Small food and household-goods packers still load cartons by hand at the end of the line. The work is tiring, and the pace drops late in the shift. They need a delta robot packaging cell that takes closed packs from one lane and sets them into open cartons on a lower lane beside it.

Both lanes enter from the back of the cell, and filled cartons leave at the front. The spacing of the lanes is open. Carton flaps arrive standing up, and some lean inward. The cell stands inside the line's own fence, in a dry hall with cardboard dust. Staff must be able to move it without a forklift. After a stop they must be able to free a trapped person by moving the arms without drive power.

| Item | Target or limit |
|---|---|
| Volume | 120 cells a year |
| Payload | 5 kg, besides the gripper |
| Rate while a carton is filling | 20 packs a minute at 5 kg |
| Packs | 180 x 300 mm, up to 110 mm high, flat tops |
| Cartons | 400 x 244 x 139 mm, 110 mm flaps, up to 16 kg filled |
| Flaps leaning inward | up to 5° |
| Lane heights above the floor | packs 720 mm, cartons 341 mm |
| Size, doors shut | 1,800 wide x 1,600 deep x 2,300 mm high |
| Mass | 550 kg at most |
| Motors, total rating | 2.65 kW |
| Supply | 220 V, 50 Hz, single phase, 32 A; air at 0.6 to 0.8 MPa |
| Duty | 16 h a day, no greasing between yearly services |
| Robot safety | ISO 10218-1, including movement without drive power |
| Factory cost | US$15,000 |

## Design

**Two lanes, one plane**

Packs and cartons both arrive along the depth of the cell. If the pack belt stops each pack level with the carton, the robot only has to move across and up and down. Two driven arms can do that.

| Choice | Alternative | At the brief's limits |
|---|---|---|
| Two-arm planar delta | Three-arm delta | A third 1 kW axis makes 3.65 kW and about 37.5 A. Both limits are broken, and the cell pays for another servo, reducer and drive. |
| Levelling links | Servo at the wrist | Two 1 kW shoulders, 400 W for packs and 250 W for cartons already use all 2.65 kW. |
| Twin carton belts | One wide belt | A wide belt leaves no gap for a stop to rise under the carton. |
| Steel frame, 80 x 80 x 3 | Aluminium frame | The same stiffness in an 80 mm outline needs 13 mm walls. |
| Cabinet above the carton exit | Cabinet beside the frame | Hung on a side, the same box adds 237 mm, and 1,821 is over the width limit. |

**Reaching the carton floor and staying under the roof**

The shoulders sit 160 mm apart at a height of 1,380. Upper arms are 380 and forearms 540 between centres. The left arm meets its lower stop with the cups 9 above the carton's floor, so packs from 10 high can be set down. The wrist is then 869 from the left shoulder, against 920 with the links straight.

Cups travel at 900. A 110 mm pack then hangs at 790, 22 above the pack guide. At the far pick the left arm rises to 33° of its 36.5°, and the right one drops to 84° of its 90°.

**Keeping the pack level**

Two arms alone would let the head tilt. One link parallel to the left upper arm holds a crank level, and a second, parallel to the forearm, holds the head level with the crank. Near the arm's upper stop the crank passes through the roof, so the roof has a slot under a hood. The links' pivots are all parallel, so sealed ball bearings serve and need no grease.

**Torque at the far pick**

Pack, gripper and the links' share come to about 10 kg. At 10 m/s² upward that is 10 x (9.8 + 10) = 200 N. At the far pick nearly all of it hangs on the left forearm, at a lever no longer than the arm: 200 x 0.38 = 76 Nm.

| Axis | Needs | Has |
|---|---|---|
| Shoulder | 76 Nm, plus the arm's own inertia | 3.2 Nm x 35 x 0.94 = 105 Nm rated, 300 peak |
| Shoulder speed | about 420°/s halfway across | 510°/s |
| Pack belt | three 5 kg packs, about 45 N at 0.3 friction | 8 Nm / 0.017 m = 470 N |
| Carton belts | three cartons sliding, 235 N at 0.5 friction, plus 141 N of belt on bed at 0.3 | 18 Nm / 0.029 m = 620 N |
| Flap arm | under 1 kg, centred within 0.3 m, 3 Nm | 245 N x 0.043 m = 10.5 Nm at both ends |
| Carton stop | 16 kg x 9.8 x 0.5 = 78 N sideways | guide rods rated 115 N |

Six 45 mm cups, 41 inside the lip, hold 475 N at -60 kPa, against 5 x 19.8 = 99 N. At 10 m/s² a 110 mm pack takes 0.17 s up, 0.43 s across and 0.42 s down. There and back with 0.3 s for gripping is 2.3 s, or about 25 packs a minute. A 10 mm pack takes 0.26 + 0.43 + 0.47 s each way, or about 23.

**When an arm overruns**

One 20 mm aluminium plate carries both reducers and all four polyurethane buffers, so the force of a crash closes within it and does not bend the robot's base. That force is estimated at up to 26 kN, still to be tested. Over their first 130 mm, where they meet the buffers, the arms have round openings but no side pockets. Beyond that they are I-beams.

**Flaps and the stop**

Two arms swing down from the right, each with two spring-steel corner funnels. Their fingers reach about 60 below the flap tops and 42 inward, and wedge the flaps out. A lever of 50 turns through 60° on a 50 mm cylinder stroke. The stop rises between the belts on a 100 mm stroke. Its 70 mm wide foot meets the carton's floor, and a thin finger stands 90 above the belts.

**How the pieces are made at 120 a year**

At this volume I avoid dedicated tooling, which also serves the cost aim. Nearly all shapes come from saw, laser, brake, lathe and mill.

| Family | Material | Process and what it asks |
|---|---|---|
| Frame | S235 tube and plate | sawn and welded; robot pads faced together afterwards; closed tubes vented |
| Cabinet, door, hoods | DC01, 1.5 mm | laser, brake, weld; folded rims give stiffness |
| Robot base, gussets | aluminium 6061-T6 | laser cut; holes made in a jig, dowel slots milled |
| Arms, bracket, head | aluminium 6061-T6 | milled from two sides; related bores in one set-up |
| Pins and studs | 42CrMo4 | turned; pins ground in line |
| Conveyor and stand profiles | aluminium 6063-T6 | sawn; slots take most fixings |
| Pack bed | stainless 304 | laser, brake; no paint to wear |
| Guide strips | HDPE | sawn, lead-in routed |
| Drive cover | PA12 | printed from nylon powder |

Reducers, servos, cylinders, belts, carbon link tubes and switchgear are bought. The frame's tubes weigh about 195 kg at 3 mm. Walls of 5 mm would add some 120 kg and break the mass limit.

**Cables, air and stopping**

Conveyor cables run down inside the front posts. Servo cables follow the left eave and the rear beam. The vacuum hose is clipped along the right arm, with free loops at elbow and wrist. An air receiver on the roof feeds the ejector, so a pack stays held when a stop vents the cylinders. Two guarded buttons lift the shoulder brakes with the drives dead. They have a 24 V battery of their own, because on the 24 V supply alone they would fail with the main switch off. Half of its 0.8 Ah lifts both brakes, at 0.5 A each, for 0.4 Ah / 1 A = 0.4 h, or 24 minutes.

**Building and servicing**

1. Weld, drill, machine and coat the frame; fit feet and casters.
2. Build the robot base on the bench and bolt it under its four pads.
3. Fit arms, crank, links, head and gripper.
4. Slide in the carton belts and lower their stop between them, then fit the stand, the pack belt and the flap arms.
5. Hang the cabinet, then fit its wired backplate, release notice and door.
6. Fit air units, covers and receiver; test stops and teach positions.

Jack screws at the tail rollers tension the conveyor belts; the pack drive's toothed belt is tensioned with its cover off. Buffers are renewed after any crash. The release battery is tested at each yearly service, with the main switch off.

**Check against the brief**

| Target | Verdict |
|---|---|
| Payload 5 kg | peak torque met by calculation: 76 Nm at the far pick plus the arm's own share, against 300 peak; the root-mean-square torque over a cycle, against 105 rated, is still to be worked out |
| 20 packs a minute | about 25 by calculation, 23 with the lowest packs; to be tested |
| Packs | height met: 22 clear over the guide. Width met at the pick: the guides are 185 apart and the pick is taught midway. The lips span 169, so (180 - 169 - 5) / 2 = 3 mm of pack stays outside them. Guides 195 apart would let a 180 mm pack lie so far aside that the lips stood (169 + 15 - 180) / 2 = 2 mm past its edge, where they leak. On low packs the gripper's 180 mm bars dip between the guides, with (185 - 180) / 2 = 2.5 mm a side; to be tested. At the carton the flap fingers' tips are 182 apart, so a 180 mm pack off centre must spring them aside; to be tested |
| Cartons, 16 kg | met: 78 of 115 N on the stop |
| Flaps leaning 5° | to be tested on the swinging arc |
| Lane heights | met: 720 and 341 |
| Size | met: 1,611 x 1,415 x 2,076 over feet, knobs and buttons, within 1,800 x 1,600 x 2,300 |
| Mass | met: 480 of 550 kg |
| Motors, supply | met: 2.65 of 2.65 kW, 28.5 of 32 A; cylinder forces are taken at the lowest air pressure, 0.6 MPa |
| Moving without a forklift | four casters fitted; push force to be tested |
| Fence, dust | a socket ties the fence's switches into the stop circuit; the cabinet has a gasket, sealed cable entries and filter mats, whose cleaning interval is to be tested |
| Duty | sealed bearings in links and rollers, plain ones at the air cylinders; life to be tested |
| ISO 10218-1 | brake release provided, also with the main switch off; assessment to be done |
| Cost | not costed; two axes, cut stock and no moulds serve it, but parts and labour must be priced against US$15,000 before release |

Weak spots that stay open:
- The rate leaves out the carton change. At 13 m/min a 400 mm carton alone takes nearly 1.9 s to clear, and a carton holds only one pack of 110 mm. The buyer must still say what rate is needed with changes counted.
- In a crash the reducer plate is estimated at 200 of its 240 MPa. If the test shows more than 26 x 240 / 200 = 31 kN, it must be thicker.
- With both arms fully up, the rear forearms barely clear that plate, so the controller keeps the cups at 940 or lower. Over the carton the forearms then pass about 100 clear of it. If both arms overrun upward together, the buffers give and the forearms strike the plate. The wrist pins must be set further apart to prevent that; how far depends on the buffers' squeeze, which is still to be worked out.
- The head sinks when the brakes are released, unless someone holds it. It could come down on the person being freed, so a notice above the release buttons calls for a second person to hold the head before they are pressed. Whether a notice is enough is for the ISO 10218-1 assessment to settle. If it isn't, the arms need a counterbalance that holds the head.

design.py (build123d, millimetres) builds the pieces and their assembly, and ends with product, the parts list, where each made piece names the folder of its shop programs. Its other words: bodies: what moves as one, the first standing still; joins: how the copies of a body hold; joints: a tree, each at 0 in the pose drawn; after: joints that move first; holds_by: the pair that keeps a setting, or hand, or load; stops: copies that meet at the end of a range; loops: pins that close a linkage; couples: gears, screws, belts and cables; cables: drawn only; order: each copy with the way it comes from, and how far; show: about six seconds of the product at work; prop: only held or worked on; carries: the load of its use; yearly: how many are made in a year; spec: the ratings, loads, sizes and flows of such a product; drives: what moves each axis; tools: tool points with their payload; unit: two parts of one bought reducer or screw; tolerances: datums, sizes and fits that matter, by piece. Part 1 of 5:

FILE: design.py
"""Top-load case packer: a two-arm planar delta robot over a product belt and a twin carton belt."""

from collections import defaultdict, namedtuple
from contextlib import contextmanager
from math import acos, asin, atan2, cos, degrees, hypot, pi, radians, sin, sqrt, tan

from build123d import *


X, Y, Z = Vector(1, 0, 0), Vector(0, 1, 0), Vector(0, 0, 1)
SIDES = (-1, 1)
CUT = Mode.SUBTRACT

# ---------------------------------------------------------------- sizes

# Frame
WIDTH, DEPTH, TOP = 1584, 1180, 1740
TUBE, WALL, TUBE_R = 80, 3, 5
SKIN, LIP, LIP_STAND = 3, 23, 15  # side plates, and their folded lips, which stand proud of the posts
OUT_X, OUT_Y = WIDTH / 2 - SKIN, DEPTH / 2 - LIP_STAND  # outer faces of the posts
IN_X, IN_Y = OUT_X - TUBE, OUT_Y - TUBE
POST_X, POST_Y = OUT_X - TUBE / 2, OUT_Y - TUBE / 2
POST_FOOT, BASE_TOP, MID_RAIL = 80, 245, 1270
BEAM_H, EAVE_H = 200, 50
BEAM_Y = IN_Y - TUBE  # inner faces of the two roof beams
BRACE, BRACE_RUN = 70, 507
OPENING_Y, HEEL_Y, WINDOW = 405, 490, (1360, 1688)
PANE_T, PANE_Y, PANE_Z = 3, 432, (1368, 1702)  # the panes, and their corner screws
SHEET = 1.5  # cabinet and covers
FOOT_BLOCK_H, FOOT_SCREW_Z = 40, 103
CASTER_X, CASTER_PAD, CASTER_BOLTS, WHEEL_D, TRAIL = 580, (130, 80, 12), (42, 28), 125, 38
BEARER_X, PAD_PLATE, PAD_T, PAD_Y, PAD_SCREWS = 200, 20, 18, (-190, 230), (-20, 20)  # robot mounting, faced after welding

# Robot: a five-bar linkage in the plane y = 0
SHOULDER_X, SHOULDER_Z, ARM = 80, 1380, 380
FOREARM, WRIST_X = 540, 35
HEAD = (8, 1095)  # x and z of the middle between the wrist pins
ARM_DOWN = {-1: 71, 1: 90}  # swing from level to the lower buffers
# The buffers are crash stops: they take an overrun at full speed and peak torque, and are renewed after it.
BUFFER, BUFFER_STUD, BUFFER_Y, BUFFER_LEVER = (40, 30), 16, 3, {-1: 75, 1: 90}  # lower buffers: diameter and height; the levers run along the arm's flank
STOP_BLOCK_TOP, STOP_BLOCK_SCREWS, STOP_BLOCK_DOWELS = -52, ((-14, -99), (-8, -68)), ((-28, -104), (0, -105))  # x and z from the middle between the shoulders
DOWEL_ZONE = 0.02  # position tolerance of the holes for the stop block's dowels
BUFFER_RING, RING_SEAT, RING_FLANGE, RING_SPIGOT = (80, 25), 30, (44, 3), (24, 10)  # upper buffers, and the studs that carry them: diameters and lengths
LOW_LEVER, TOP_LEVER = Vector(88, 0, 60), Vector(-38, 0, 127)  # short sides of the levelling parallelograms
FOREARM_Y, LOW_LINK_Y, TOP_LINK_Y = 50, -96, -5
ARM_FRONT, ARM_BACK, HUB_R, ELBOW_R, ARM_RIM, ARM_WEB = 18, 28, 46, 22, 6, 8  # the faces, from the web's middle
ARM_ROOT, ROOT_WINDOW = 130, (80, 44)  # the arm is solid this far out, where it meets the buffers
ARM_BORE, ARM_HUB_FLOOR, ARM_WINDOWS = 36, -7, ((158, 44), (213, 38), (264, 32), (311, 26))
HOSE_D, HOSE_Y, HOSE_CLIPS, CLIP_OFF, CLIP_H = 10, -ARM_FRONT - 9, (187, 289), 11, 22  # the vacuum hose, and its clips along the right arm
HOSE_TIES = (190, FOREARM - 170)  # along the forearm, from the elbow
BRANCH_DROP = (40, 48)  # below the wrist pins: the outer cups' tubes pass under the rod ends at their lowest swing
ELBOW_RELIEF = (60, 5)  # diameter and depth: room for the cap of the crank's bearing
EYE_R, EYE_T, NECK, NECK_HALF, NECK_SCREW, SPIGOT = 20, 22, 60, 13, 44, 30
LINK_D, LINK_BORE = 25, 21
SPIGOT_D = LINK_BORE - 0.1
REGISTER, SHOULDER_RIM = 3, 1.5  # depth of a pilot's seat; shoulder between two bearings
PIN_D, JOURNAL_D = 15, 12
PRESS, BEARING_FIT, SLIP = 0.03, 0.01, 0.02  # interference in a hub, and at a bearing's rings (k5, N7); play of what slips in
CRANK_T, CRANK_Y, CRANK_WINDOW = 18, -29, ((40, -20), (45, -61), (95, -17))
CRANK_HUB, CRANK_BORE, CAP_T, CAP_BOLTS, CAP_NIP = 56, 30, 3, 45, 0.2  # the bearing's outer ring stands proud by the nip
BASE_T, BRACKET_T, BRACKET_Y, BRACKET_R = 20, 20, 57, 73
BRACKET_HALF, BRACKET_DOWEL = SHOULDER_X + BRACKET_R, 56  # from the middle between the shoulders
BRACKET_MID = BRACKET_Y - BRACKET_T / 2
BASE_SLOT = 14  # length of the slot for the pads' second dowel
BASE_Z = TOP - TUBE - PAD_T - BASE_T
GUSSET_T, GUSSET = 15, (150, 116)
REDUCER_PILOT, REDUCER_BOLTS, REDUCER_LENGTH, OUTPUT_D, OUTPUT_BOLTS, RATIO = 110, 135, 115, 80, 63, 35
SERVO_SQUARE, SERVO_PILOT, SERVO_BOLTS, SERVO_SHAFT = 80, 70, 90, 19
PLATFORM_T, PLATFORM_DROP, PLATFORM_WEB = 72, 33, 12
FLANGE, FLANGE_T, LEVEL_T = (110, 138), 14, 14
TOOL_BOLTS, TOOL_PILOT = 50, 31.5  # ISO 9409-1-50-4-M6
ADAPTER_H, SPINE_T, CUP_BAR, CUP_BAR_WALL, CUP_BAR_L, CUP_PITCH, CUP_D, CUP_H = 53, 8, 30, 2, 180, (62, 110), 45, 19

# Slotted profiles, all with 8 mm slots
SLOT, SLOT_LIP, CORE_D = 8.2, 2.2, 5
SLOT_FORM = {30: (8.25, 8), 40: (10, 12)}  # cell: half width and depth of the slot's hollow
DECK, DECK_X, DECK_Y = BASE_TOP + 30, 680, 540

# Carton conveyor
CARTON_X, LANE, ROLLER_Z, ROLLER_Y = 15, 145, 311, (-750, 562)
BELT_W, BELT_T, ROLLER_D, SHAFT_D = 104, 2, 56, 15
ROLLER_BORE, ROLLER_GRIP, ROLLER_BOSS, CROWN = 16, 30, 2, (0.4, 28)  # the crown's fall and run at each end track the belt
BEAM_W, BEAM_IN, BEAM_SET = 154, 114, 35
TAKE_UP, JACK_BLOCK, JACK_OFF, JACK_GAP = 5, (20, 26, 10), 7, 14  # a tail roller is jacked out this far from slack
HOUSING_T, HOUSING_BORE, TAIL_T, TAIL_SCREWS = 30, 24, 10, (47, 77)
HOUSING_TAIL = TAIL_SCREWS[1] + 13
END_FLOAT = 0.5  # behind each bearing of a conveyor's roller, for the tolerance of the frame's width
GEARBOX_BORE, TORQUE_T, WORM_CENTRES = 14, 8, 30
BRACKET_SHEET, BED_SHEET = 4, 2
CARTON = (244, 400, 139)
CARTON_FLOOR, CARTON_PLAY = 6, 2  # the play is to each guide
CARTON_FLAP, FLAP_SPLAY, STOP_Y, STOP_STROKE = 110, 8, -205, 100
BELT_TOP = ROLLER_Z + ROLLER_D / 2 + BELT_T
STOP_T, STOP_RISE, STOP_PLATE = 8, 90, (70, 17)  # the stop's finger above the belts; width and rise of the plate below it, which meets the carton's floor
STOP_BODY, STOP_YOKE, STOP_GUIDES = (93, 42, 137), (91, 38, 12), (16, 32)  # guided cylinder: body, yoke, and its guide rods' diameter and place
STOP_UP = 5 + STOP_STROKE  # from the body to the yoke
STOP_AT = Vector(CARTON_X, STOP_Y - STOP_T / 2 - STOP_YOKE[1] / 2, BELT_TOP - 8 - STOP_YOKE[2] - STOP_UP)  # the middle of the body's top
CRADLE_Z, CRADLE_D = (150, 330), 95

# Product conveyor
FEED_X, FEED_Z, FEED_Y, FEED_W, FEED_BELT_W, FEED_ROLLER_D, FEED_SET = -425, 702, (-522, 490), 290, 276, 32, 25
FEED_TOP, FEED_EYE_Y = FEED_Z + FEED_ROLLER_D / 2 + BELT_T, 245  # packs and cartons both come from the back
FEED_CROWN = (0.3, 70)  # fall and run at each end of both rollers, which track the belt
LEG_X, LEG_Y, LEG_TOP, STAND_BAR = 130, (-315, 215), 608, 320
END_T, END_BORE, END_SCREWS, FEED_PILOT = 10, 22, (40, 70), 40
FEED_MOTOR, PULLEY_D = (44, -87), 38  # the gearmotor's axis from the front roller's
FEED_BOLTS, MOTOR_TRAVEL = 52, 3  # the gearmotor slides down in slots to tension its toothed belt
COVER, COVER_H, COVER_SCREWS = (-28, 96, -127, 28), 32, ((-17, -60), (85, -116), (85, -26))

# Guides
STRIP_T, RAIL_T, RAIL_H, RAIL_GROOVE = 12, 10, 36, 2
STRIP_LEAD = (10, 80)  # each strip's face falls away by so much over so long at its entry
GUIDE_POST, GUIDE_ROD, POST_OFF, ROD_OFF = (12, 145), (10, 160), 32, 13
CARTON_GUIDE = dict(start=-765, length=1245, height=72, z=381, posts=(-410, -130, 330), screws=(-720, -470, -200, 120, 380))
FEED_GUIDE = dict(start=-555, length=1060, height=44, z=746, posts=(-360, 290), screws=(-515, -270, -25, 200, 405))
FEED_FACES = (-545, -360)  # 5 further apart than a pack is wide, which keeps all the cups' lips on it
SENSOR_T, SENSOR_RISE, SENSOR_BEND = 3, 37, {"Carton": 90, "Feed": 120}  # the feed's eye looks down at the belt's middle
SENSOR_SPACER = 10  # under each eye's bracket: the lens and its blind zone lie behind the guide's face

# Flap openers
FLAP_X, FLAP_Y, FLAP_Z, FLAP_BEAM = 430, 205, 657, (-572, 1140)
FLAP_POST, FLAP_POST_L, FLAP_PIVOT = 25, 624, -22
CARRIAGE_T, CARRIAGE_BORE, HANGER_T = 36, FLAP_POST + 0.2, 15
FLAP_LEVER, FLAP_LEAD, FLAP_STROKE, CYLINDER_L = 50, 30, 50, 247
ROD_EYE, TANG = (10, 14), (8, 16)  # bore and width: ISO 8139 rod eye, ISO 6432 rear eye
FLAP_BAR, FLAP_BAR_WALL, FLAP_BAR_L, FLAP_BAR_START, TONGUE_SCREWS = 25, 3, 502, 28, (40, 58)
FUNNEL, FUNNEL_T, FUNNEL_R, FUNNEL_CLAMP_T = (76, 62, 86), 0.5, 2, 12  # a wing's width at the top and at the knee, and its height
FUNNEL_CORNER = (134, 212)  # from the carton's middle: the knees hold the flaps splayed
FINGER_L, FINGER_LEAN, FINGER_ROOT = 72, 36, 6  # inside the carton
TONGUE = FLAP_BAR / 2 - FLAP_BAR_WALL - 0.2  # half the tongue that sticks in the bar
FLAP_BAR_Y = FLAP_Y + CARRIAGE_T / 2 + HANGER_T + 2 + EYE_T / 2
FLAP_TAIL = (FLAP_LEVER * cos(radians(FLAP_LEAD)), FLAP_LEVER * sin(radians(FLAP_LEAD)))

# Cabinet and roof
CABINET_X, CABINET_D, CABINET_Z, CABINET_H, BEVEL = 765, 204, 1345, 410, 30
CABINET_TOP, CABINET_FRONT = CABINET_Z + CABINET_H, -OUT_Y - CABINET_D
GUTTER, SILL, COLLAR_L, GASKET = 36, 15, 27.5, (10, 6)  # the mouth's rim at top and ends, and at the floor; its collar sinks 2 into the gasket
DOOR_PLAY = 3
DOOR_Y, DOOR_Z = CABINET_FRONT - DOOR_PLAY - BEVEL, CABINET_Z - DOOR_PLAY  # the door's face and lower edge
FILTER_WINDOW, FILTER_SCREWS, FLOOR_FILTER = (90, 50), (80, 57), (600, 120)  # half sizes; x, and distance from the back
END_FILTER = (102, 290)  # from the back and the top of the left end, beside the drives
HOOD_X, HOOD_Y, HOOD_L, HOOD_H, HOOD_W, HOOD_SLOPE = (-130, 480), -690, 360, 64, 68, 76
CRANK_HATCH, CRANK_HOOD = (-470, -320, -45, 22), (-425, -11)  # the levelling crank rises through the roof, under a hood
HOOD_SLOT, HOOD_FAN, HOOD_RESISTOR, HOOD_ENTRY = 8, 125, -35, -160  # the slot at each end; from a hood's middle to what stands under it
FAN_SCREWS, GRILLE_T, RESISTOR, RESISTOR_FOOT = 35.75, 3, (180, 40, 22), 8
HINGE_X, KNUCKLE, HINGE_SET, HINGE_DROP, HINGE_T, DOOR_GAP = (-620, 0, 620), 3.5, 10, 14.5, 2, 10  # concealed hinges, in the gutter
GAS_X, GAS_FOOT, GAS_HEAD_Z, GAS_PIVOT, DOOR_SWING = 694, -732, 1630, 38, 90  # gas springs: they point at the hinges when the door is shut, so it rests there
DOOR_LOOP = Vector(-90, -75, -70)  # from the earth bar to the bottom of the loop that keeps the open door's earth lead slack
LATCH_X, LATCH_Y, LATCH_CAM, LATCH_ROLLER, LATCH_OVER = 300, -758, (20, 18), 12, 10  # quarter-turn latches, which lock past centre
KEEPER, KEEPER_T, KEEPER_SET, KEEPER_TOP = 24, 3, -4, 1394
BACKPLATE, STANDOFF_L = (1300, 350, 2), 12
DIN_L = 700
BOARD, BOARD_HOLES = (90, 60, 1.6), (40, 25)
NOTICE = (120, 20, 1)
PLUG_ROWS = {23: ("left release", "supply", "safety", "right release"), -23: ("left brake", "left button", "right button", "right brake")}
BOARD_PLUGS = {name: (18 * (k - 1.5), y) for y, names in PLUG_ROWS.items() for k, name in enumerate(names)}
GROMMETS = {"Roof grommet": (50, SHEET), "Post grommet": (34, WALL), "Tube grommet": (15, SHEET)}  # hole, wall
ENTRIES = {"Servo entry": 50, "Feed entry": 50, "Carton entry": 50, "Air unit entry": 50, "Resistor entry": 25}  # the holes of the cabinet's sealed cable entries
HOLDER_H = 37  # from a wall to the middle of a cable bundle
TANK_D, TANK_SHELL, TANK_HEAD, TANK_Y, TANK_Z, TANK_FEET = 310, 380, 100, 350, 1920, 225

# Standard parts
PITCH = {3: 0.5, 4: 0.7, 5: 0.8, 6: 1, 8: 1.25, 10: 1.5, 12: 1.75, 16: 2}
CLEARANCE = {3: 3.4, 3.5: 4, 4: 4.5, 4.2: 4.8, 5: 5.5, 6: 6.6, 8: 9, 10: 11, 12: 13.5}
HEADS = {  # standard, and by thread the head's diameter and height
    "Cap": ("ISO4762", {3: (5.5, 3), 4: (7, 4), 5: (8.5, 5), 6: (10, 6), 8: (13, 8), 10: (16, 10), 12: (18, 12)}),
    "Button": ("ISO7380", {3: (5.7, 1.65), 4: (7.6, 2.2), 5: (9.5, 2.75), 6: (10.5, 3.3), 8: (14, 4.4)}),
    "Flat": ("ISO10642", {6: (13.44, 3.72)}),
    "Set": ("ISO4026", {}),
    "Tapping": ("TAPPING", {3.5: (6.6, 2.9), 4.2: (8, 3.4)}),
}
NUTS = {"M4": (4, 7, 3.2), "M10": (10, 16, 8.4), "M16": (16, 24, 14.8), "M16x1.5": (16, 24, 8), "M25x1.5": (25, 30, 6)}  # thread, flats, height
BEARINGS = {"6001": (12, 17.1, 28, 8), "6002": (15, 20.4, 32, 9), "3202": (15, 21, 35, 15.9)}  # bore, inner ring, outside, width
BEARING_SEATS = {size: (BEARINGS[size][2] - fit, BEARINGS[size][3]) for size, fit in (("6001", BEARING_FIT), ("3202", PRESS))}
FLOATING_SEATS = {size: (BEARINGS[size][2] + SLIP, BEARINGS[size][3] + END_FLOAT) for size in ("6001", "6002")}
DOWELS = {"Dowel": (6, 16), "Base dowel": (10, 24)}  # ISO 2338
DOWEL_SLOT = (8, DOWELS["Dowel"][0] + SLIP)  # length and width, for the second dowel of the reducer bracket and of the adapter
BRACKET_SLOT_DEPTH = DOWELS["Dowel"][1] / 2 + 2  # in the robot base's underside
KEYS = {"Key": (5, 40, 3), "Short key": (4, 18, 2.5)}  # DIN 6885 A: width, length, depth in the shaft
RIVET_NUTS = {4: (6, 8), 5: (7, 9), 6: (9, 11)}  # hole, and length as set
WASHER_T, LUG_T = 3, 0.8  # the eyes' thick washers; ring lug and toothed washer

# ---------------------------------------------------------------- modelling aids

Hole = namedtuple("Hole", "at along d depth kind sink")  # kind: plain, pilot, tap, ream, or vent (drilled before welding)
HOLES = defaultdict(list)  # by piece; the fasteners of the assembly enter their holes here


def spot(origin, z=Z, x=None):
    """A place: an origin, and the ways in which the piece's z and x point."""
    z = Vector(z).normalized()
    return Plane(Vector(origin), x_dir=x or (Y if abs(z.X) > 0.9 else X), z_dir=z).location


def rounded(*corners):
    """A sketch from corners (x, y) or (x, y, radius)."""
    with BuildSketch() as sketch:
        Polygon(*[c[:2] for c in corners], align=None)
        for x, y, *radius in corners:
            if radius and radius[0]:
                fillet(sketch.vertices().sort_by_distance((x, y, 0))[0], radius[0])
    return sketch.sketch


def panel(x0, x1, y0, y1, r=0):
    return rounded((x0, y0, r), (x1, y0, r), (x1, y1, r), (x0, y1, r))


def hexagon(flats):
    return rounded(*[(flats / sqrt(3) * cos(k * pi / 3), flats / sqrt(3) * sin(k * pi / 3)) for k in range(6)])


def taut(*discs):
    """The sketch inside a band drawn taut round discs (x, y, r), listed anticlockwise."""
    pairs = list(zip(discs, discs[1:] + discs[:1]))
    normals = [atan2(b[1] - a[1], b[0] - a[0]) - acos((a[2] - b[2]) / hypot(b[0] - a[0], b[1] - a[1])) for a, b in pairs]
    rim = lambda disc, angle: (disc[0] + disc[2] * cos(angle), disc[1] + disc[2] * sin(angle))
    with BuildSketch() as sketch:
        with BuildLine():
            for (a, b), start, end in zip(pairs, normals, normals[1:] + normals[:1]):
                Line(rim(a, start), rim(b, start))
                if b[2]:
                    ThreePointArc(rim(b, start), rim(b, start + (end - start) % (2 * pi) / 2), rim(b, end))
        make_face()
    return sketch.sketch


def oblong(length, width, x=0, y=0):
    """A slot or key with round ends, along x."""
    return taut(*[(x + s * (length - width) / 2, y, width / 2) for s in SIDES])


def slab(sketch, z0, z1, mode=Mode.ADD, at=Location()):
    """Extrudes a sketch from z0 to z1."""
    extrude(at * Pos(0, 0, z0) * sketch, amount=z1 - z0, dir=Plane(at).z_dir, mode=mode)


def block(x0, x1, y0, y1, z0, z1, mode=Mode.ADD):
    add(Solid.make_box(x1 - x0, y1 - y0, z1 - z0, Plane((x0, y0, z0))), mode=mode)


def peg(d, start, end, mode=Mode.ADD):
    """A cylinder between two points."""
    way = Vector(end) - Vector(start)
    add(Solid.make_cylinder(d / 2, way.length, Plane(spot(start, way))), mode=mode)


def disc(d, z0, z1, x=0, y=0, mode=Mode.ADD):
    peg(d, (x, y, z0), (x, y, z1), mode)


def spun(points, at=Location()):
    """The solid of revolution about z of a half section (r, z)."""
    return Solid.revolve(Face(Wire.make_polygon([(r, 0, z) for r, z in points])), 360, Axis.Z).moved(at)


def turned(points, mode=Mode.ADD, at=Location()):
    add(spun(points, at), mode=mode)


def seat(d, face, floor, x=0, y=0, lead=0.5):
    """A bored seat from z = face to z = floor, with a lead-in."""
    way = 1 if floor > face else -1
    turned([(0, face), (d / 2 + lead, face), (d / 2, face + way * lead), (d / 2, floor), (0, floor)], CUT, Pos(x, y))


def drill(piece):
    """Cuts the holes that the assembly has entered for this piece."""
    tools = []
    for h in HOLES[piece]:
        r, end, side = h.d / 2, h.depth, [(h.d / 2, 0)]
        if h.sink:
            side = [(h.sink / 2, 0), (r, h.sink / 2 - r)]
        if h.kind == "tap":
            side += [(r, end), (r - PITCH[h.d] / 2, end)]
            r, end = r - PITCH[h.d] / 2, end + 2 * PITCH[h.d]
        tools.append(spun([(0, 0), *side, (r, end), (0, end + 0.6 * r)], spot(h.at, h.along)))
    if tools:
        add(tools, mode=CUT, clean=False)


def past_bend(at, angle, t, r):
    """The plane of a flange. at: on the underside, with x along the edge and y outward; a positive angle folds up."""
    pivot = Pos(0, 0, t + r if angle > 0 else -r)
    return at * pivot * Rot(angle, 0, 0) * pivot.inverse()


def fold(at, length, angle, t, r, flange):
    """Bends sheet at an edge and adds a flange (a sketch); gives the flange's plane."""
    pivot = Axis((0, 0, t + r if angle > 0 else -r), (1 if angle > 0 else -1, 0, 0))
    edge = Face(Wire.make_polygon([(0, 0, 0), (length, 0, 0), (length, 0, t), (0, 0, t)]))
    add(Solid.revolve(edge, abs(angle), pivot).moved(at))
    beyond = past_bend(at, angle, t, r)
    slab(flange, 0, t, at=beyond)
    return beyond


def circle_of(d, count, first=0):
    """Points (u, v) on a bolt circle."""
    return [(d / 2 * cos(a), d / 2 * sin(a)) for a in (radians(first + 360 * k / count) for k in range(count))]


def corners_of(u, v):
    return [(a * u, b * v) for a in SIDES for b in SIDES]


def slot_line(cell):
    """One T-slot, as points (along the face, depth)."""
    half, deep = SLOT_FORM[cell]
    side = [(SLOT / 2, 0), (SLOT / 2, SLOT_LIP), (half, SLOT_LIP), (half, deep - half + 5.2), (5.2, deep)]
    return [(-u, v) for u, v in side] + side[::-1]


def slotted_section(w, h, cell):
    """Outline, hollows and core holes of a slotted profile."""
    rows = lambda size: [cell * (k + 0.5) - size / 2 for k in range(size // cell)]
    outline = []
    for (c, s), along, across in zip(((1, 0), (0, 1), (-1, 0), (0, -1)), (w, h, w, h), (h, w, h, w)):
        side = [(1.5 - along / 2, 0), *[(m + u, v) for m in rows(along) for u, v in slot_line(cell)], (along / 2 - 1.5, 0)]
        outline += [(c * u - s * (v - across / 2), s * u + c * (v - across / 2)) for u, v in side]
    star = lambda reach: [(c * u - s * v, s * u + c * v) for c, s in ((1, 0), (0, 1), (-1, 0), (0, -1)) for u, v in ((8, -8), (reach, -6), (reach + 4, 0), (reach, 6))]
    hollows = {
        (30, 30): [],
        (60, 30): [[(-4.5, -12), (4.5, -12), (4.5, -8), (8, -4), (8, 4), (4.5, 8), (4.5, 12), (-4.5, 12), (-4.5, 8), (-8, 4), (-8, -4), (-4.5, -8)]],
        (40, 40): [[(x + u, y + v) for u, v in ((-2.7, -2.7), (2.7, -2.7), (2.7, 2.7), (-2.7, 2.7))] for x, y in corners_of(15, 15)],
        (60, 60): [star(19)],
    }[w, h]
    return outline, hollows, [(x, y) for x in rows(w) for y in rows(h)]


def carton_beam_section():
    """A bed on two hollow legs, each with a slot level with the rollers' axes."""
    top, low, out, inner = ROLLER_D / 2, -26, BEAM_W / 2, BEAM_IN / 2
    half = [(inner, top - 4), (inner, low), (out, low), *[(out - v, u) for u, v in slot_line(30)], (out, top)]
    hollows = [[(s * x, y) for x, y in ((inner + 3, a), (out - 3, a), (out - 3, b), (inner + 3, b))] for s in SIDES for a, b in ((low + 3, -11), (11, top - 4))]
    return half + [(-x, y) for x, y in half[::-1]], hollows, []


def guide_rail_section():
    back = RAIL_T - RAIL_GROOVE
    half = [(0, RAIL_H / 2), (RAIL_T - 2, RAIL_H / 2), (RAIL_T, RAIL_H / 2 - 2), (RAIL_T, 10), (back, 8)]
    return [(x, -y) for x, y in half] + half[::-1], [], []


# ---------------------------------------------------------------- made pieces: sawn

BOX_TUBES = {  # width, height, wall, corner radius, length
    **{f"{where} post": (TUBE, TUBE, WALL, TUBE_R, TOP - POST_FOOT) for where in ("Front left", "Front right", "Rear left", "Rear right")},
    **{name: (TUBE, TUBE, WALL, TUBE_R, 2 * IN_X) for name in ("Base rail", "Front rail", "Rear rail")},
    "Side rail": (TUBE, TUBE, WALL, TUBE_R, 2 * IN_Y),
    "Front beam": (TUBE, BEAM_H, WALL, TUBE_R, 2 * OUT_X),
    "Rear beam": (TUBE, BEAM_H, WALL, TUBE_R, 2 * OUT_X),
    "Eave rail": (TUBE, EAVE_H, WALL, TUBE_R, 2 * BEAM_Y),
    "Bearer": (TUBE, TUBE, WALL, TUBE_R, 2 * BEAM_Y),
    "Cup bar": (CUP_BAR, CUP_BAR, CUP_BAR_WALL, 0, CUP_BAR_L),
    "Flap bar": (FLAP_BAR, FLAP_BAR, FLAP_BAR_WALL, 0, FLAP_BAR_L),
}
PROFILES = {  # section, length
    **{name: (slotted_section(60, 30, 30), 2 * DECK_X) for name in ("Front deck rail", "Rear deck rail")},
    "Stand sill": (slotted_section(60, 30, 30), 2 * DECK_Y - 60),
    "Stand leg": (slotted_section(40, 40, 40), LEG_TOP - DECK),
    "Stand bar": (slotted_section(40, 40, 40), STAND_BAR),
    "Stand cross tie": (slotted_section(40, 40, 40), 2 * LEG_X - 40),
    "Stand side tie": (slotted_section(40, 40, 40), LEG_Y[1] - LEG_Y[0] - 40),
    "Feed side": (slotted_section(30, 30, 30), FEED_Y[1] - FEED_Y[0] - 2 * FEED_SET),
    "Flap beam": (slotted_section(60, 60, 30), FLAP_BEAM[1]),
    "Carton beam": (carton_beam_section(), ROLLER_Y[1] - ROLLER_Y[0] - 2 * BEAM_SET - TAKE_UP),
    "Carton guide rail": (guide_rail_section(), CARTON_GUIDE["length"]),
    "Feed guide rail": (guide_rail_section(), FEED_GUIDE["length"]),
}
STRIPS = {"Carton guide strip": CARTON_GUIDE, "Feed guide strip": FEED_GUIDE}
ROUNDS = {  # diameter, length
    "Guide post": GUIDE_POST,
    "Guide rod": GUIDE_ROD,
    "Flap post": (FLAP_POST, FLAP_POST_L),
}
BRACE_L = round(BRACE_RUN * sqrt(2))


def make_box_tube(name):
    w, h, wall, r, length = BOX_TUBES[name]
    with BuildPart() as tube:
        slab(panel(-w / 2, w / 2, -h / 2, h / 2, r), 0, length)
        slab(panel(wall - w / 2, w / 2 - wall, wall - h / 2, h / 2 - wall, max(r - wall, 0)), 0, length, CUT)
        drill(name)
    return tube.part


def make_knee_brace():
    half, inner = BRACE / 2, BRACE / 2 - WALL
    with BuildPart() as brace:
        slab(panel(-half, half, -half, half, TUBE_R), -half, BRACE_L + half)
        slab(panel(-inner, inner, -inner, inner, TUBE_R - WALL), -half, BRACE_L + half, CUT)
        split(bisect_by=Plane((0, 0, 0), z_dir=(-1, 0, 1)))
        split(bisect_by=Plane((0, 0, BRACE_L), z_dir=(-1, 0, -1)))
        drill("Knee brace")
    return brace.part


def make_profile(name):
    (outline, hollows, cores), length = PROFILES[name]
    with BuildPart() as profile:
        slab(rounded(*outline), 0, length)
        for hollow in hollows:
            slab(rounded(*hollow), 0, length, CUT)
        for x, y in cores:
            disc(CORE_D, 0, length, x, y, CUT)
        drill(name)
    return profile.part


def make_guide_strip(name):
    """Its face is toward -x, and its entry at the far end."""
    half, length, (fall, run) = STRIPS[name]["height"] / 2, STRIPS[name]["length"], STRIP_LEAD
    face, back = -STRIP_T / 2, STRIP_T / 2
    with BuildPart() as strip:
        slab(rounded((face, 0), (back, 0), (back, length), (face + fall, length), (face, length - run)), -half, half, at=spot((0, 0, 0), -Y))
        drill(name)
    return strip.part


def make_round_bar(name):
    d, length = ROUNDS[name]
    with BuildPart() as bar:
        disc(d, 0, length)
        drill(name)
    return bar.part


# ---------------------------------------------------------------- made pieces: sheet and plate


def make_side_plate(name):
    """x along the machine's depth, y up from the floor, z inward."""
    flat, low = DEPTH / 2 - 2 * SKIN, BASE_TOP - TUBE
    with BuildPart() as plate:
        slab(rounded((-flat, POST_FOOT), (-HEEL_Y, POST_FOOT), (-OPENING_Y, low + 8), (OPENING_Y, low + 8), (HEEL_Y, POST_FOOT), (flat, POST_FOOT), (flat, TOP), (-flat, TOP)), 0, SKIN)
        slab(panel(-OPENING_Y, OPENING_Y, BASE_TOP, MID_RAIL, 3), 0, SKIN, CUT)
        slab(panel(-OPENING_Y, OPENING_Y, *WINDOW, 3), 0, SKIN, CUT)
        for s, start in ((1, TOP), (-1, POST_FOOT)):
            fold(spot((s * flat, start, 0), Z, -s * Y), TOP - POST_FOOT, 90, SKIN, SKIN, panel(0, TOP - POST_FOOT, 0, LIP - 2 * SKIN))
        drill(name)
    return plate.part


def make_plate(name, outline, t, *windows):
    with BuildPart() as plate:
        slab(outline, 0, t)
        for window in windows:
            slab(window, 0, t, CUT)
        drill(name)
    return plate.part


def make_caster_pad():
    w, d, t = CASTER_PAD
    return make_plate("Caster pad", panel(-w / 2, w / 2, -d / 2, d / 2, 3), t)


def make_robot_pad():
    """z = 0 is welded to its bearer."""
    return make_plate("Robot pad", panel(-32, 32, -42, 42, 5), PAD_T)


def make_roof():
    return make_plate("Roof", panel(-OUT_X, OUT_X, -OUT_Y + 1, OUT_Y, 3), SHEET, panel(*CRANK_HATCH, 10))


def make_rear_panel():
    return make_plate("Rear panel", panel(-CABINET_X + 5, CABINET_X - 5, MID_RAIL, TOP, 3), SHEET)


def make_pane():
    return make_plate("Pane", panel(-PANE_Y - 12, PANE_Y + 12, -18, PANE_Z[1] - PANE_Z[0] + 12, 5), PANE_T)


BASE_LINE = degrees(atan2(PAD_Y[1] - PAD_Y[0], 2 * BEARER_X))  # from the first dowel to the second


def make_robot_base(slotted=True):
    """Notched at both sides for the upper arms and the levelling links.

    A reamed hole places it on one of the pads' dowels, and a slot that points at that hole clocks it on the other. It takes the reducer bracket's two dowels in the same way.
    """
    out, neck, front, back = BEARER_X + 32, BRACKET_HALF, PAD_Y[0] - 45, PAD_Y[1] + 45
    half = [(out, front, 20), (out, front + 90, 20), (neck, front + 130, 30), (neck, back - 130, 30), (out, back - 90, 20), (out, back, 20)]
    windows = [panel(-100, 100, front + 60, -20, 30), panel(-45, 45, 90, back - 40, 30)]
    plate = make_plate("Robot base", rounded(*half, *[(-x, y, r) for x, y, r in half[::-1]]), BASE_T, *windows)
    with BuildPart() as base:
        add(plate)
        if slotted:
            slab(Pos(BEARER_X, PAD_Y[1]) * Rot(0, 0, BASE_LINE) * oblong(BASE_SLOT, DOWELS["Base dowel"][0] + SLIP), 0, BASE_T, CUT)
            slab(oblong(*DOWEL_SLOT, BRACKET_DOWEL, BRACKET_MID), 0, BRACKET_SLOT_DEPTH, CUT)
    return base.part


def make_gusset():
    length, height = GUSSET
    return make_plate("Gusset", rounded((0, 0), (0, -height), (40, -height, 10), (length, -30, 5), (length, 0)), GUSSET_T)


def make_bearing_cap():
    """Clamps the outer ring of the crank's bearing against its shoulder."""
    with BuildPart() as cap:
        disc(CRANK_HUB, 0, CAP_T)
        disc(CRANK_BORE, 0, CAP_T, mode=CUT)
        drill("Bearing cap")
    return cap.part


def make_spine(slotted=True):
    """A reamed hole places it on one of the adapter's dowels, and a slot that points at that hole clocks it on the other."""
    windows = [Pos(0, s * 70) * taut((-14, 0, 12), (14, 0, 12)) for s in SIDES]
    if slotted:
        windows.append(Pos(0, TOOL_BOLTS / 2) * Rot(0, 0, 90) * oblong(*DOWEL_SLOT))
    return make_plate("Spine", panel(-42, 42, -CUP_PITCH[1] - CUP_BAR / 2, CUP_PITCH[1] + CUP_BAR / 2, 5), SPINE_T, *windows)


def make_torque_plate():
    """Carries the worm gearbox, and is tied to the beam by one screw."""
    outline = rounded((-40, -40, 10), (40, -40, 10), (HOUSING_TAIL, -15, 6), (HOUSING_TAIL, 15, 6), (40, 40, 10), (-40, 40, 10))
    return make_plate("Torque plate", outline, TORQUE_T)


def make_hanger():
    """The flap arm's pivot at the origin, and the cylinder's below the lever's tail."""
    x, low = FLAP_TAIL[0], FLAP_TAIL[1] - CYLINDER_L
    return make_plate("Hanger", rounded((-18, 30, 3), (-18, low - 16, 3), (x + 15, low - 16, 6), (x + 15, low + 16, 6), (16, low + 16, 8), (16, 30, 3)), HANGER_T)


def make_funnel_clamp():
    reach, half = FLAP_BAR_Y - FUNNEL_CORNER[1], FLAP_BAR / 2 + 0.3
    return make_plate("Funnel clamp", rounded((-21, -21, 4), (21, -21, 4), (reach, -17), (reach, 17), (21, 21, 4), (-21, 21, 4)), FUNNEL_CLAMP_T, panel(-half, half, -half, half))


def make_jack_block():
    length, height, t = JACK_BLOCK
    return make_plate("Jack block", panel(-length / 2, length / 2, -height / 2, height / 2, 2), t)


def make_angle(name, width, foot, height, *slots):
    """An angle with its heel on the x axis: the foot along +y, the upright along +z."""
    t = BRACKET_SHEET
    with BuildPart() as angle:
        slab(rounded((-width / 2, 2 * t), (width / 2, 2 * t), (width / 2, foot, 4), (-width / 2, foot, 4)), 0, t)
        fold(spot((width / 2, 2 * t, 0), Z, -X), width, 90, t, t, rounded((0, 0), (width, 0), (width, height - 2 * t, 4), (0, height - 2 * t, 4)))
        for slot in slots:
            slab(slot, 0, t, CUT)
        drill(name)
    return angle.part


FOOT_HOLD = (25, 28)


def make_conveyor_foot():
    """Its slots let it follow the tail roller."""
    return make_angle("Conveyor foot", 80, 46, 52, *[oblong(CLEARANCE[6] + 2 * TAKE_UP, CLEARANCE[6], s * FOOT_HOLD[0], FOOT_HOLD[1]) for s in SIDES])


def make_feed_bracket():
    return make_angle("Feed bracket", 30, 58, FEED_Z + 14 - LEG_TOP - 40)


SENSOR_EDGE = Pos(-12, SENSOR_RISE)


def make_sensor_bracket(name):
    """The origin lies outside, level with the guide rail's middle; z points to the belt."""
    with BuildPart() as bracket:
        slab(rounded((-12, -20, 4), (12, -20, 4), (12, SENSOR_RISE), (-12, SENSOR_RISE)), 0, SENSOR_T)
        fold(SENSOR_EDGE, 24, SENSOR_BEND[name.split()[0]], SENSOR_T, SENSOR_T, rounded((0, 0), (24, 0), (24, 15, 3), (0, 15, 3)))
        drill(name)
    return bracket.part


def make_channel(name, length, width, height, t):
    """A channel along x, with its back on z = 0."""
    with BuildPart() as channel:
        slab(panel(-length / 2, length / 2, 2 * t - width / 2, width / 2 - 2 * t), 0, t)
        for s in SIDES:
            fold(spot((-s * length / 2, s * (width / 2 - 2 * t), 0), Z, s * X), length, 90, t, t, panel(0, length, 0, height - 2 * t))
        drill(name)
    return channel.part


def make_bridge():
    return make_channel("Bridge", 64, 2 * LANE - BEAM_W, 44, BRACKET_SHEET)


def make_stop_cradle():
    """Hangs upright between the carton beams, with the guided cylinder inside its back."""
    return make_channel("Stop cradle", CRADLE_Z[1] - CRADLE_Z[0], 2 * LANE - BEAM_W, CRADLE_D, BRACKET_SHEET)


def make_stop_plate():
    """y up from the belts. Its foot is screwed to the side of the cylinder's yoke."""
    half, rise, finger, low = STOP_PLATE[0] / 2, STOP_PLATE[1], STOP_T / 2, STOP_AT.Z + STOP_UP - BELT_TOP
    side = [(half, low, 2), (half, rise, 5), (finger, rise, 5), (finger, STOP_RISE, 2)]
    return make_plate("Stop plate", rounded(*side, *[(-x, y, r) for x, y, r in side[::-1]]), STOP_T)


def make_feed_bed():
    return make_channel("Feed bed", PROFILES["Feed side"][1], FEED_W - 60, 28, BED_SHEET)


KEEPER_W = LATCH_Y + LATCH_CAM[0] + LATCH_ROLLER / 2 + 0.1 + KEEPER_T - (DOOR_Y + SHEET)


def make_keeper():
    """One leg is welded to the door; the latch's roller turns in before the other, and draws the door on to its gasket."""
    return make_channel("Keeper", KEEPER, KEEPER_W, KEEPER, KEEPER_T)


def make_funnel():
    """Two wings, each with a finger that leans into the carton and wedges its flap outward; a wide pack springs the fingers aside.

    x runs down the corner, y and z along the wings.
    """
    (top, knee, height), bend = FUNNEL, FUNNEL_T + FUNNEL_R
    root, tip = knee - FINGER_ROOT, knee - FINGER_L * sin(radians(FINGER_LEAN)) - bend
    wing = [(0, 0, 0), (height, 0, 0), (height, knee - bend, 0), (36, top - bend, 20), (0, top - bend, 4)]
    finger = [(0, 0, 0), (root, 0, 0), (tip, FINGER_L, 6), (0, FINGER_L, 6)]
    mirrored = lambda corners, length: [(length - x, y, r) for x, y, r in corners[::-1]]
    with BuildPart() as funnel:
        slab(Pos(0, bend) * rounded(*wing), 0, FUNNEL_T)
        second = fold(spot((height, bend, 0), Z, -X), height, 90, FUNNEL_T, FUNNEL_R, rounded(*mirrored(wing, height)))
        fold(spot((height, knee, 0), Z, -Y), root, FINGER_LEAN, FUNNEL_T, FUNNEL_R, rounded(*finger))
        fold(second * spot((0, FINGER_ROOT - bend, 0), Z, Y), root, FINGER_LEAN, FUNNEL_T, FUNNEL_R, rounded(*mirrored(finger, root)))
        drill("Funnel")
    return funnel.part


def fold_mouth(at, length, rim, neighbours, stop):
    """One side of the cabinet's mouth: a rim, mitred to its neighbours' rims, and a collar that ends stop short of the mitres."""
    width, (a, b) = rim - 3 * SHEET, (n - 3 * SHEET for n in neighbours)
    face = fold(at, length, 90, SHEET, SHEET, rounded((0, 0), (length, 0), (length - b, width), (a, width)))
    span = length - a - b - 2 * stop
    fold(face * Pos(a + stop, width), span, -90, SHEET, SHEET, panel(0, span, 0, COLLAR_L - SHEET))


def filter_window(x, y, angle=0):
    u, v = FILTER_WINDOW
    return Pos(x, y) * Rot(0, 0, angle) * panel(-u, u, -v, v, 5)


def make_cabinet_shell():
    """Back, roof and floor of the cabinet: x along it, y up, z toward the door. The roof's rim is the beam that carries the door."""
    length, flat, depth = 2 * (CABINET_X - SHEET), CABINET_H / 2 - 2 * SHEET, CABINET_D - 4 * SHEET
    with BuildPart() as shell:
        slab(panel(-length / 2, length / 2, -flat, flat), 0, SHEET)
        for s, rim in zip(SIDES, (SILL, GUTTER)):
            wall = fold(spot((-s * length / 2, s * flat, 0), Z, s * X), length, 90, SHEET, SHEET, panel(0, length, 0, depth))
            fold_mouth(wall * Pos(SHEET, depth), length - 2 * SHEET, rim, (GUTTER, GUTTER), SHEET)
        slab(filter_window(*FLOOR_FILTER), CABINET_H / 2 - 5, CABINET_H / 2, CUT, spot((0, 0, 0), -Y))
        drill("Cabinet shell")
    return shell.part


def make_cabinet_end(name):
    """x toward the door, z inward; y is up in the right end, and down in the left."""
    left, flat = name.startswith("Left"), CABINET_D - 2 * SHEET
    with BuildPart() as end:
        slab(rounded((0, 0, 1), (flat, 0), (flat, CABINET_H), (0, CABINET_H, 1)), 0, SHEET)
        fold_mouth(spot((flat, CABINET_H - 2 * SHEET, 0), Z, -Y), CABINET_H - 4 * SHEET, GUTTER, (SILL, GUTTER) if left else (GUTTER, SILL), 2 * SHEET)
        if left:
            slab(filter_window(*END_FILTER, 90), 0, SHEET, CUT)
        drill(name)
    return end.part


BEVEL_W, MITRE, DOOR_H = BEVEL * sqrt(2), SHEET * tan(pi / 8), CABINET_TOP - DOOR_Z  # a bevel's width; where the sheets' inner faces meet


def make_door():
    """x along it, y up from its lower edge, z toward the cabinet. The top is bevelled over the gutter, and the lower edge turned in."""
    half, low, high = CABINET_X - BEVEL - MITRE, 2 * SHEET, DOOR_H - BEVEL - 2 * MITRE
    flange = lambda width, flare: rounded((0, 0), (2 * half, 0), (2 * half + flare, width), (-flare, width))
    with BuildPart() as door:
        slab(panel(-half, half, low, high), 0, SHEET)
        fold(spot((-half, high, 0)), 2 * half, 45, SHEET, SHEET, flange(BEVEL_W - DOOR_GAP - 2 * MITRE, (BEVEL_W - DOOR_GAP - MITRE) / sqrt(2)))
        fold(spot((half, low, 0), Z, -X), 2 * half, 90, SHEET, SHEET, flange(BEVEL - low, BEVEL - 1))
        drill("Door")
    return door.part


def make_door_bevel():
    """Welded to each end of the door, and ground flush. Its corner above the hinges is cut back to swing."""
    top, corner = lambda x: DOOR_H - BEVEL + (x - SHEET) / sqrt(2), BEVEL_W - DOOR_GAP
    return make_plate("Door bevel", rounded((MITRE, SHEET), (BEVEL_W, SHEET), (BEVEL_W, DOOR_H - HINGE_DROP), (corner, top(corner)), (MITRE, top(MITRE))), SHEET)


def make_hood():
    """A hat section along x, lying on its crown. It guards a braking resistor, over which a fan's air runs to the vents."""
    a = radians(HOOD_SLOPE)
    side = (HOOD_H - SHEET - 3 * SHEET * (1 - cos(a))) / sin(a)
    with BuildPart() as hood:
        slab(panel(-HOOD_L / 2, HOOD_L / 2, -HOOD_W / 2, HOOD_W / 2), 0, SHEET)
        for s in SIDES:
            wall = fold(spot((-s * HOOD_L / 2, s * HOOD_W / 2, 0), Z, s * X), HOOD_L, HOOD_SLOPE, SHEET, SHEET, panel(0, HOOD_L, 0, side))
            fold(wall * Pos(0, side), HOOD_L, -HOOD_SLOPE, SHEET, SHEET, panel(0, HOOD_L, 0, 16))
            if s > 0:
                for u in (57, 81):  # two holes in the front wall
                    peg(6, *[(wall * Pos(u, 15, z)).position for z in (0, SHEET)], CUT)
            else:
                for k in range(10):  # vents in the rear wall
                    slab(Pos(HOOD_L - 30 - 12 * k, side / 2) * Rot(0, 0, 90) * oblong(32, 5), 0, SHEET, CUT, wall)
        drill("Hood")
    return hood.part


def make_hood_end():
    """Stops short of the crown, which leaves the air a slot too narrow for a finger."""
    edge = lambda depth: HOOD_W / 2 + SHEET * tan(radians(HOOD_SLOPE / 2)) + (depth - SHEET) / tan(radians(HOOD_SLOPE))
    top, foot = SHEET + HOOD_SLOT, HOOD_H - 3
    return make_plate("Hood end", rounded((-edge(top), top), (edge(top), top), (edge(foot), foot), (-edge(foot), foot)), SHEET)


def make_backplate():
    w, h, t = BACKPLATE
    return make_plate("Backplate", panel(-w / 2, w / 2, -h / 2, h / 2, 5), t)


def make_brake_board():
    w, h, t = BOARD
    with BuildPart() as board:
        slab(panel(-w / 2, w / 2, -h / 2, h / 2), 0, t)
        for x, y in corners_of(*BOARD_HOLES):
            disc(3.2, 0, t, x, y, CUT)
    return board.part


# ---------------------------------------------------------------- made pieces: milled


def twin_seats(bearing, t, x=0, y=0):
    """Seats for two bearings, flush with both faces of a piece t thick, with a shoulder between them."""
    outside, width = BEARING_SEATS[bearing]
    disc(round(outside) - 2 * SHOULDER_RIM, -t / 2, t / 2, x, y, CUT)
    for s in SIDES:
        seat(outside, s * t / 2, s * (t / 2 - width), x, y)


def make_foot_block():
    half = TUBE / 2 - WALL - 0.2
    with BuildPart() as foot:
        slab(panel(-half, half, -half, half, 8), 0, FOOT_BLOCK_H)
        drill("Foot block")
    return foot.part


FLANK = degrees(asin((HUB_R - ELBOW_R) / ARM))  # an upper arm's flanks close in on its middle line by this angle
TOP_ANGLE = X.get_angle(TOP_LEVER)
ARM_UP = 180 - TOP_ANGLE - degrees(asin((HUB_R + BUFFER_RING[0] / 2) / TOP_LEVER.length)) + FLANK
RINGS = {s: (s * (SHOULDER_X - TOP_LEVER.X), TOP_LEVER.Z) for s in SIDES}  # from the middle between the shoulders to each upper buffer

STOP_BLOCK_T = BRACKET_Y - BRACKET_T - BUFFER_Y + BUFFER[0] / 2


def buffer_face(side, along=0, rise=0):
    """From the middle between the shoulders to a lower buffer's foot, or so far along the face that carries it and so far above."""
    a, lever, off = radians(FLANK - ARM_DOWN[side]), BUFFER_LEVER[side] + along, HUB_R + BUFFER[1] - rise
    return side * (SHOULDER_X + lever * cos(a) + off * sin(a)), lever * sin(a) - off * cos(a)


def make_stop_block():
    """Each slanted face carries one arm's lower buffer, square to the arm's flank."""
    top = {s: (buffer_face(s)[1] - STOP_BLOCK_TOP) / sin(radians(ARM_DOWN[s] - FLANK)) for s in SIDES}
    corners = [(*buffer_face(s, along), 2) for s, along in ((-1, BUFFER[0] / 2), (1, BUFFER[0] / 2), (1, top[1]), (-1, top[-1]))]
    with BuildPart() as stop_block:
        slab(rounded(*corners), 0, STOP_BLOCK_T)
        drill("Stop block")
    return stop_block.part


def make_reducer_bracket():
    """One plate carries both reducers, the upper buffers' studs and the stop block, so that the force of an overrun closes within it."""
    high, lug = BASE_Z - SHOULDER_Z, [(*buffer_face(s, BUFFER[0] / 2 - 5, -5), 5) for s in SIDES]
    with BuildPart() as bracket:
        slab(taut((BRACKET_HALF, high, 0), (-BRACKET_HALF, high, 0), (-SHOULDER_X, 0, BRACKET_R), *lug, (SHOULDER_X, 0, BRACKET_R)), 0, BRACKET_T)
        for s in SIDES:
            seat(REDUCER_PILOT + 2 * SLIP, 0, BRACKET_T, s * SHOULDER_X, lead=1)
            seat(RING_SPIGOT[0], BRACKET_T, BRACKET_T - RING_SPIGOT[1], *RINGS[s])
        drill("Reducer bracket")
    return bracket.part


ELBOW_FACE = ARM_FRONT - ELBOW_RELIEF[1]


def make_upper_arm():
    """An I-beam from its solid root at the origin to the elbow; the reducer lies toward -z."""
    edge = lambda x: HUB_R + (ELBOW_R - HUB_R) * x / ARM - ARM_RIM
    pocket = rounded((ARM_ROOT, -edge(ARM_ROOT), 10), (ARM - 36, -edge(ARM - 36), 10), (ARM - 36, edge(ARM - 36), 10), (ARM_ROOT, edge(ARM_ROOT), 10))
    with BuildPart() as arm:
        slab(taut((0, 0, HUB_R), (ARM, 0, ELBOW_R)), -ARM_BACK, ARM_FRONT)
        slab(pocket, ARM_WEB / 2, ARM_FRONT, CUT)
        slab(pocket, -ARM_BACK, -ARM_WEB / 2, CUT)
        for x, d in ((0, ARM_BORE), ROOT_WINDOW, *ARM_WINDOWS):
            disc(d, -ARM_BACK, ARM_FRONT, x, mode=CUT)
        disc(OUTPUT_D, ARM_HUB_FLOOR, ARM_FRONT, mode=CUT)
        seat(OUTPUT_D + PRESS, -ARM_BACK, REGISTER - ARM_BACK)
        disc(ELBOW_RELIEF[0], ELBOW_FACE, ARM_FRONT, ARM, mode=CUT)
        seat(PIN_D, ELBOW_FACE, -ARM_BACK, ARM)
        drill("Upper arm")
    return arm.part


def make_rod_end():
    """The eye at the origin; the spigot along x is bonded into a link tube."""
    with BuildPart() as end:
        slab(taut((0, 0, EYE_R), (NECK, -NECK_HALF, 0), (NECK, NECK_HALF, 0)), -EYE_T / 2, EYE_T / 2)
        peg(SPIGOT_D, (NECK, 0, 0), (NECK + SPIGOT, 0, 0))
        twin_seats("6001", EYE_T)
        drill("Rod end")
    return end.part


CRANK_RING = BEARINGS["3202"][3]
CRANK_FLOOR = CRANK_RING - CAP_NIP - CRANK_T / 2
CRANK_STUDS = [tuple(lever.rotate(Axis.Y, TOP_ANGLE))[::2] for lever in (LOW_LEVER, TOP_LEVER)]  # x runs along the upper lever


def make_crank():
    """Joins the two levelling parallelograms at the left elbow. Their links tilt it with up to 40 Nm, which a double-row bearing takes."""
    low, top = CRANK_STUDS
    with BuildPart() as crank:
        slab(taut((0, 0, CRANK_HUB / 2), (*low, 14), (*top, 14)), -CRANK_T / 2, CRANK_T / 2)
        slab(taut(*[(x, y, 8) for x, y in CRANK_WINDOW]), -CRANK_T / 2, CRANK_T / 2, CUT)
        disc(CRANK_BORE, -CRANK_T / 2, CRANK_T / 2, mode=CUT)
        seat(BEARING_SEATS["3202"][0], -CRANK_T / 2, CRANK_FLOOR)
        seat(JOURNAL_D, CRANK_T / 2, CRANK_T / 2 - REGISTER, *low)
        seat(JOURNAL_D, -CRANK_T / 2, REGISTER - CRANK_T / 2, *top)
        drill("Crank")
    return crank.part


def make_platform():
    half = PLATFORM_T / 2
    with BuildPart() as platform:
        slab(taut((WRIST_X, 0, 19), (-WRIST_X, 0, 19), (-50, -PLATFORM_DROP, 0), (50, -PLATFORM_DROP, 0)), -half, half)
        for s in SIDES:
            slab(panel(-20, 20, -12, 12, 8), s * PLATFORM_WEB / 2, s * half, CUT)
            seat(PIN_D, half, -half, s * WRIST_X)
        drill("Platform")
    return platform.part


def make_tool_flange():
    w, d = FLANGE
    with BuildPart() as flange:
        slab(panel(-w / 2, w / 2, -d / 2, d / 2, 5), 0, FLANGE_T)
        seat(TOOL_PILOT, 0, FLANGE_T)
        drill("Tool flange")
    return flange.part


def make_level_bracket():
    """Stands in front of the forearms, and holds the levelling link's pivot above them."""
    x, z, low = LOW_LEVER.X - WRIST_X, LOW_LEVER.Z, -PLATFORM_DROP - FLANGE_T
    with BuildPart() as bracket:
        slab(taut((x, z, 19), (10, 12, 10), (5, low + 4, 4), (FLANGE[0] / 2 + 4, low + 4, 4)), 0, LEVEL_T)
        seat(JOURNAL_D, LEVEL_T, LEVEL_T - REGISTER, x, z)
        drill("Level bracket")
    return bracket.part


def make_roller_housing():
    """The roller's axis at the origin, its seat on z = 0; the tail laps over the beam's side."""
    r, (outside, width) = ROLLER_D / 2 + BELT_T - 0.5, FLOATING_SEATS["6002"]
    with BuildPart() as housing:
        slab(taut((0, 0, r), (BEAM_SET, -r, 0), (BEAM_SET, r, 0)), 0, HOUSING_T)
        slab(rounded((BEAM_SET, -r), (HOUSING_TAIL, -r, 5), (HOUSING_TAIL, r, 5), (BEAM_SET, r)), HOUSING_T - TAIL_T, HOUSING_T)
        disc(HOUSING_BORE, 0, HOUSING_T, mode=CUT)
        seat(outside, 0, width)
        drill("Roller housing")
    return housing.part


END_TAIL = END_SCREWS[1] + 9


def make_feed_end():
    outside, width = FLOATING_SEATS["6001"]
    with BuildPart() as end:
        slab(taut((0, 0, 18), (END_TAIL - 2, -12, 2), (END_TAIL - 2, 12, 2)), 0, END_T)
        disc(END_BORE, 0, END_T, mode=CUT)
        seat(outside, 0, width)
        drill("Feed end")
    return end.part


MOTOR_SCREWS = [(FEED_MOTOR[0] + u, FEED_MOTOR[1] + v) for u, v in circle_of(FEED_BOLTS, 4, 45)]
PILOT_SLOT, SHAFT_SLOT = (FEED_PILOT + 0.1, REGISTER + 0.5), 18  # width and depth; width


def motor_slot(width, x, y):
    return Pos(x, y) * Rot(0, 0, 90) * oblong(width + MOTOR_TRAVEL, width)


def make_drive_plate():
    outside, width = FLOATING_SEATS["6001"]
    with BuildPart() as plate:
        slab(panel(*COVER, 20), 0, END_T)
        disc(END_BORE, 0, END_T, mode=CUT)
        seat(outside, 0, width)
        slab(motor_slot(PILOT_SLOT[0], *FEED_MOTOR), 0, PILOT_SLOT[1], CUT)
        slab(motor_slot(SHAFT_SLOT, *FEED_MOTOR), 0, END_T, CUT)
        for x, y in MOTOR_SCREWS:
            slab(motor_slot(CLEARANCE[5], x, y), 0, END_T, CUT)
        drill("Drive plate")
    return plate.part


def make_carriage():
    with BuildPart() as carriage:
        slab(panel(FLAP_PIVOT - 18, 25, -CARRIAGE_T / 2, CARRIAGE_T / 2, 2), -30, 30)
        seat(CARRIAGE_BORE, 30, -30)
        drill("Carriage")
    return carriage.part


def make_flap_lever():
    """The pivot at the origin, the tongue along x inside the bar, the tail behind and above."""
    with BuildPart() as lever:
        slab(taut((0, 0, EYE_R), (FLAP_BAR_START, -TONGUE, 0), (FLAP_BAR_START, TONGUE, 0), (0, 0, EYE_R), (-FLAP_TAIL[0], FLAP_TAIL[1], 12)), -EYE_T / 2, EYE_T / 2)
        block(FLAP_BAR_START, TONGUE_SCREWS[1] + 12, -TONGUE, TONGUE, -TONGUE, TONGUE)
        twin_seats("6001", EYE_T)
        for s in SIDES:
            seat(ROD_EYE[0], s * EYE_T / 2, 0, -FLAP_TAIL[0], FLAP_TAIL[1])
        drill("Flap lever")
    return lever.part


def make_drive_cover():
    x0, x1, y0, y1 = COVER
    with BuildPart() as cover:
        slab(panel(x0, x1, y0, y1, 20), 0, COVER_H)
        fillet(cover.edges().group_by(Axis.Z)[-1], 5)
        slab(panel(x0 + 3, x1 - 3, y0 + 3, y1 - 3, 17), 0, COVER_H - 3, CUT)
        for x, y in COVER_SCREWS:
            disc(12, 0, COVER_H - 1, x, y)
            disc(8, COVER_H - 10, COVER_H, x, y, CUT)
        slab(panel(22, 66, -42, -33, 2), COVER_H - 1.5, COVER_H, CUT)  # sunk panels
        slab(panel(24, 60, -98, -62, 8), COVER_H - 1.5, COVER_H, CUT)
        block(x0, x1, -65.6, -64.4, COVER_H - 1, COVER_H, CUT)  # seam
        drill("Drive cover")
    return cover.part


# ---------------------------------------------------------------- made pieces: turned


def stepped(*steps, lead=0.5):
    """The half section (r, z) of a round piece from steps (diameter, length), with its outer corners chamfered."""
    points, z = [], 0
    for k, (d, length) in enumerate(steps):
        r, c = d / 2, min(lead, length / 4)
        before, after = (steps[j][0] if 0 <= j < len(steps) else 0 for j in (k - 1, k + 1))
        points += [(r - c, z), (r, z + c)] if before < d - 2 * c else [(r, z)]
        z += length
        points += [(r, z - c), (r - c, z)] if after < d - 2 * c else [(r, z)]
    return points


def crowned(d, z0, z1, fall, run):
    """The half section of a roller's face from z0 to z1: straight in the middle, and falling toward both ends."""
    end = [(d / 2 - fall - 0.5, 0), (d / 2 - fall, 0.5), (d / 2, run)]
    return [(r, z0 + z) for r, z in end] + [(r, z1 - z) for r, z in end[::-1]]


def feed_roller(journal):
    """A crowned face between two shoulders and two journals, the second of which is that long."""
    steps = stepped((JOURNAL_D + BEARING_FIT, 9), (16, 2), (FEED_ROLLER_D, FEED_W - 4), (16, 2), (JOURNAL_D + BEARING_FIT, journal))
    first, *_, last = [k for k, (r, _) in enumerate(steps) if r > FEED_ROLLER_D / 2 - 1]
    return steps[:first] + crowned(FEED_ROLLER_D, steps[first][1], steps[last][1], *FEED_CROWN) + steps[last + 1 :]


JOURNAL = (JOURNAL_D - BEARING_FIT, EYE_T - 0.2)  # shorter than its bearings, so that the washer clamps them
PIN_L = 2 * FOREARM_Y - EYE_T
COLLAR_D, EYE_COLLAR = 20, 1  # pins and shafts are pressed in up to a collar
EYE_SEAT = (16, EYE_COLLAR)  # bears on an eye's inner ring only
ELBOW_SEAT = [(PIN_D + BEARING_FIT, PIN_L / 2 - ARM_BACK), (PIN_D + PRESS, ARM_BACK + ELBOW_FACE)]
CRANK_GAP = PIN_L / 2 + CRANK_Y - CRANK_FLOOR  # from the crank's bearing to the forearm's
CRANK_LAND = CRANK_RING - 0.3  # shorter than its ring, so that the eye's screw clamps the ring against the collar
STUD_PILOT = REGISTER - 0.3
STUD_COLLARS = {"Short stud": 2, "Link stud": 4, "Long stud": 47}
STUD_FOOT = 24
RING_PILOT = RING_SPIGOT[1] - 0.3
RING_STUD = [(RING_SPIGOT[0] - SLIP, RING_PILOT), RING_FLANGE, (RING_SEAT, BRACKET_Y - BRACKET_T - RING_FLANGE[1] - TOP_LINK_Y - EYE_T / 2 - EYE_COLLAR)]
CYLINDER_OFF = EYE_T / 2 + EYE_COLLAR + ROD_EYE[1] / 2  # from the flap bar to its cylinder
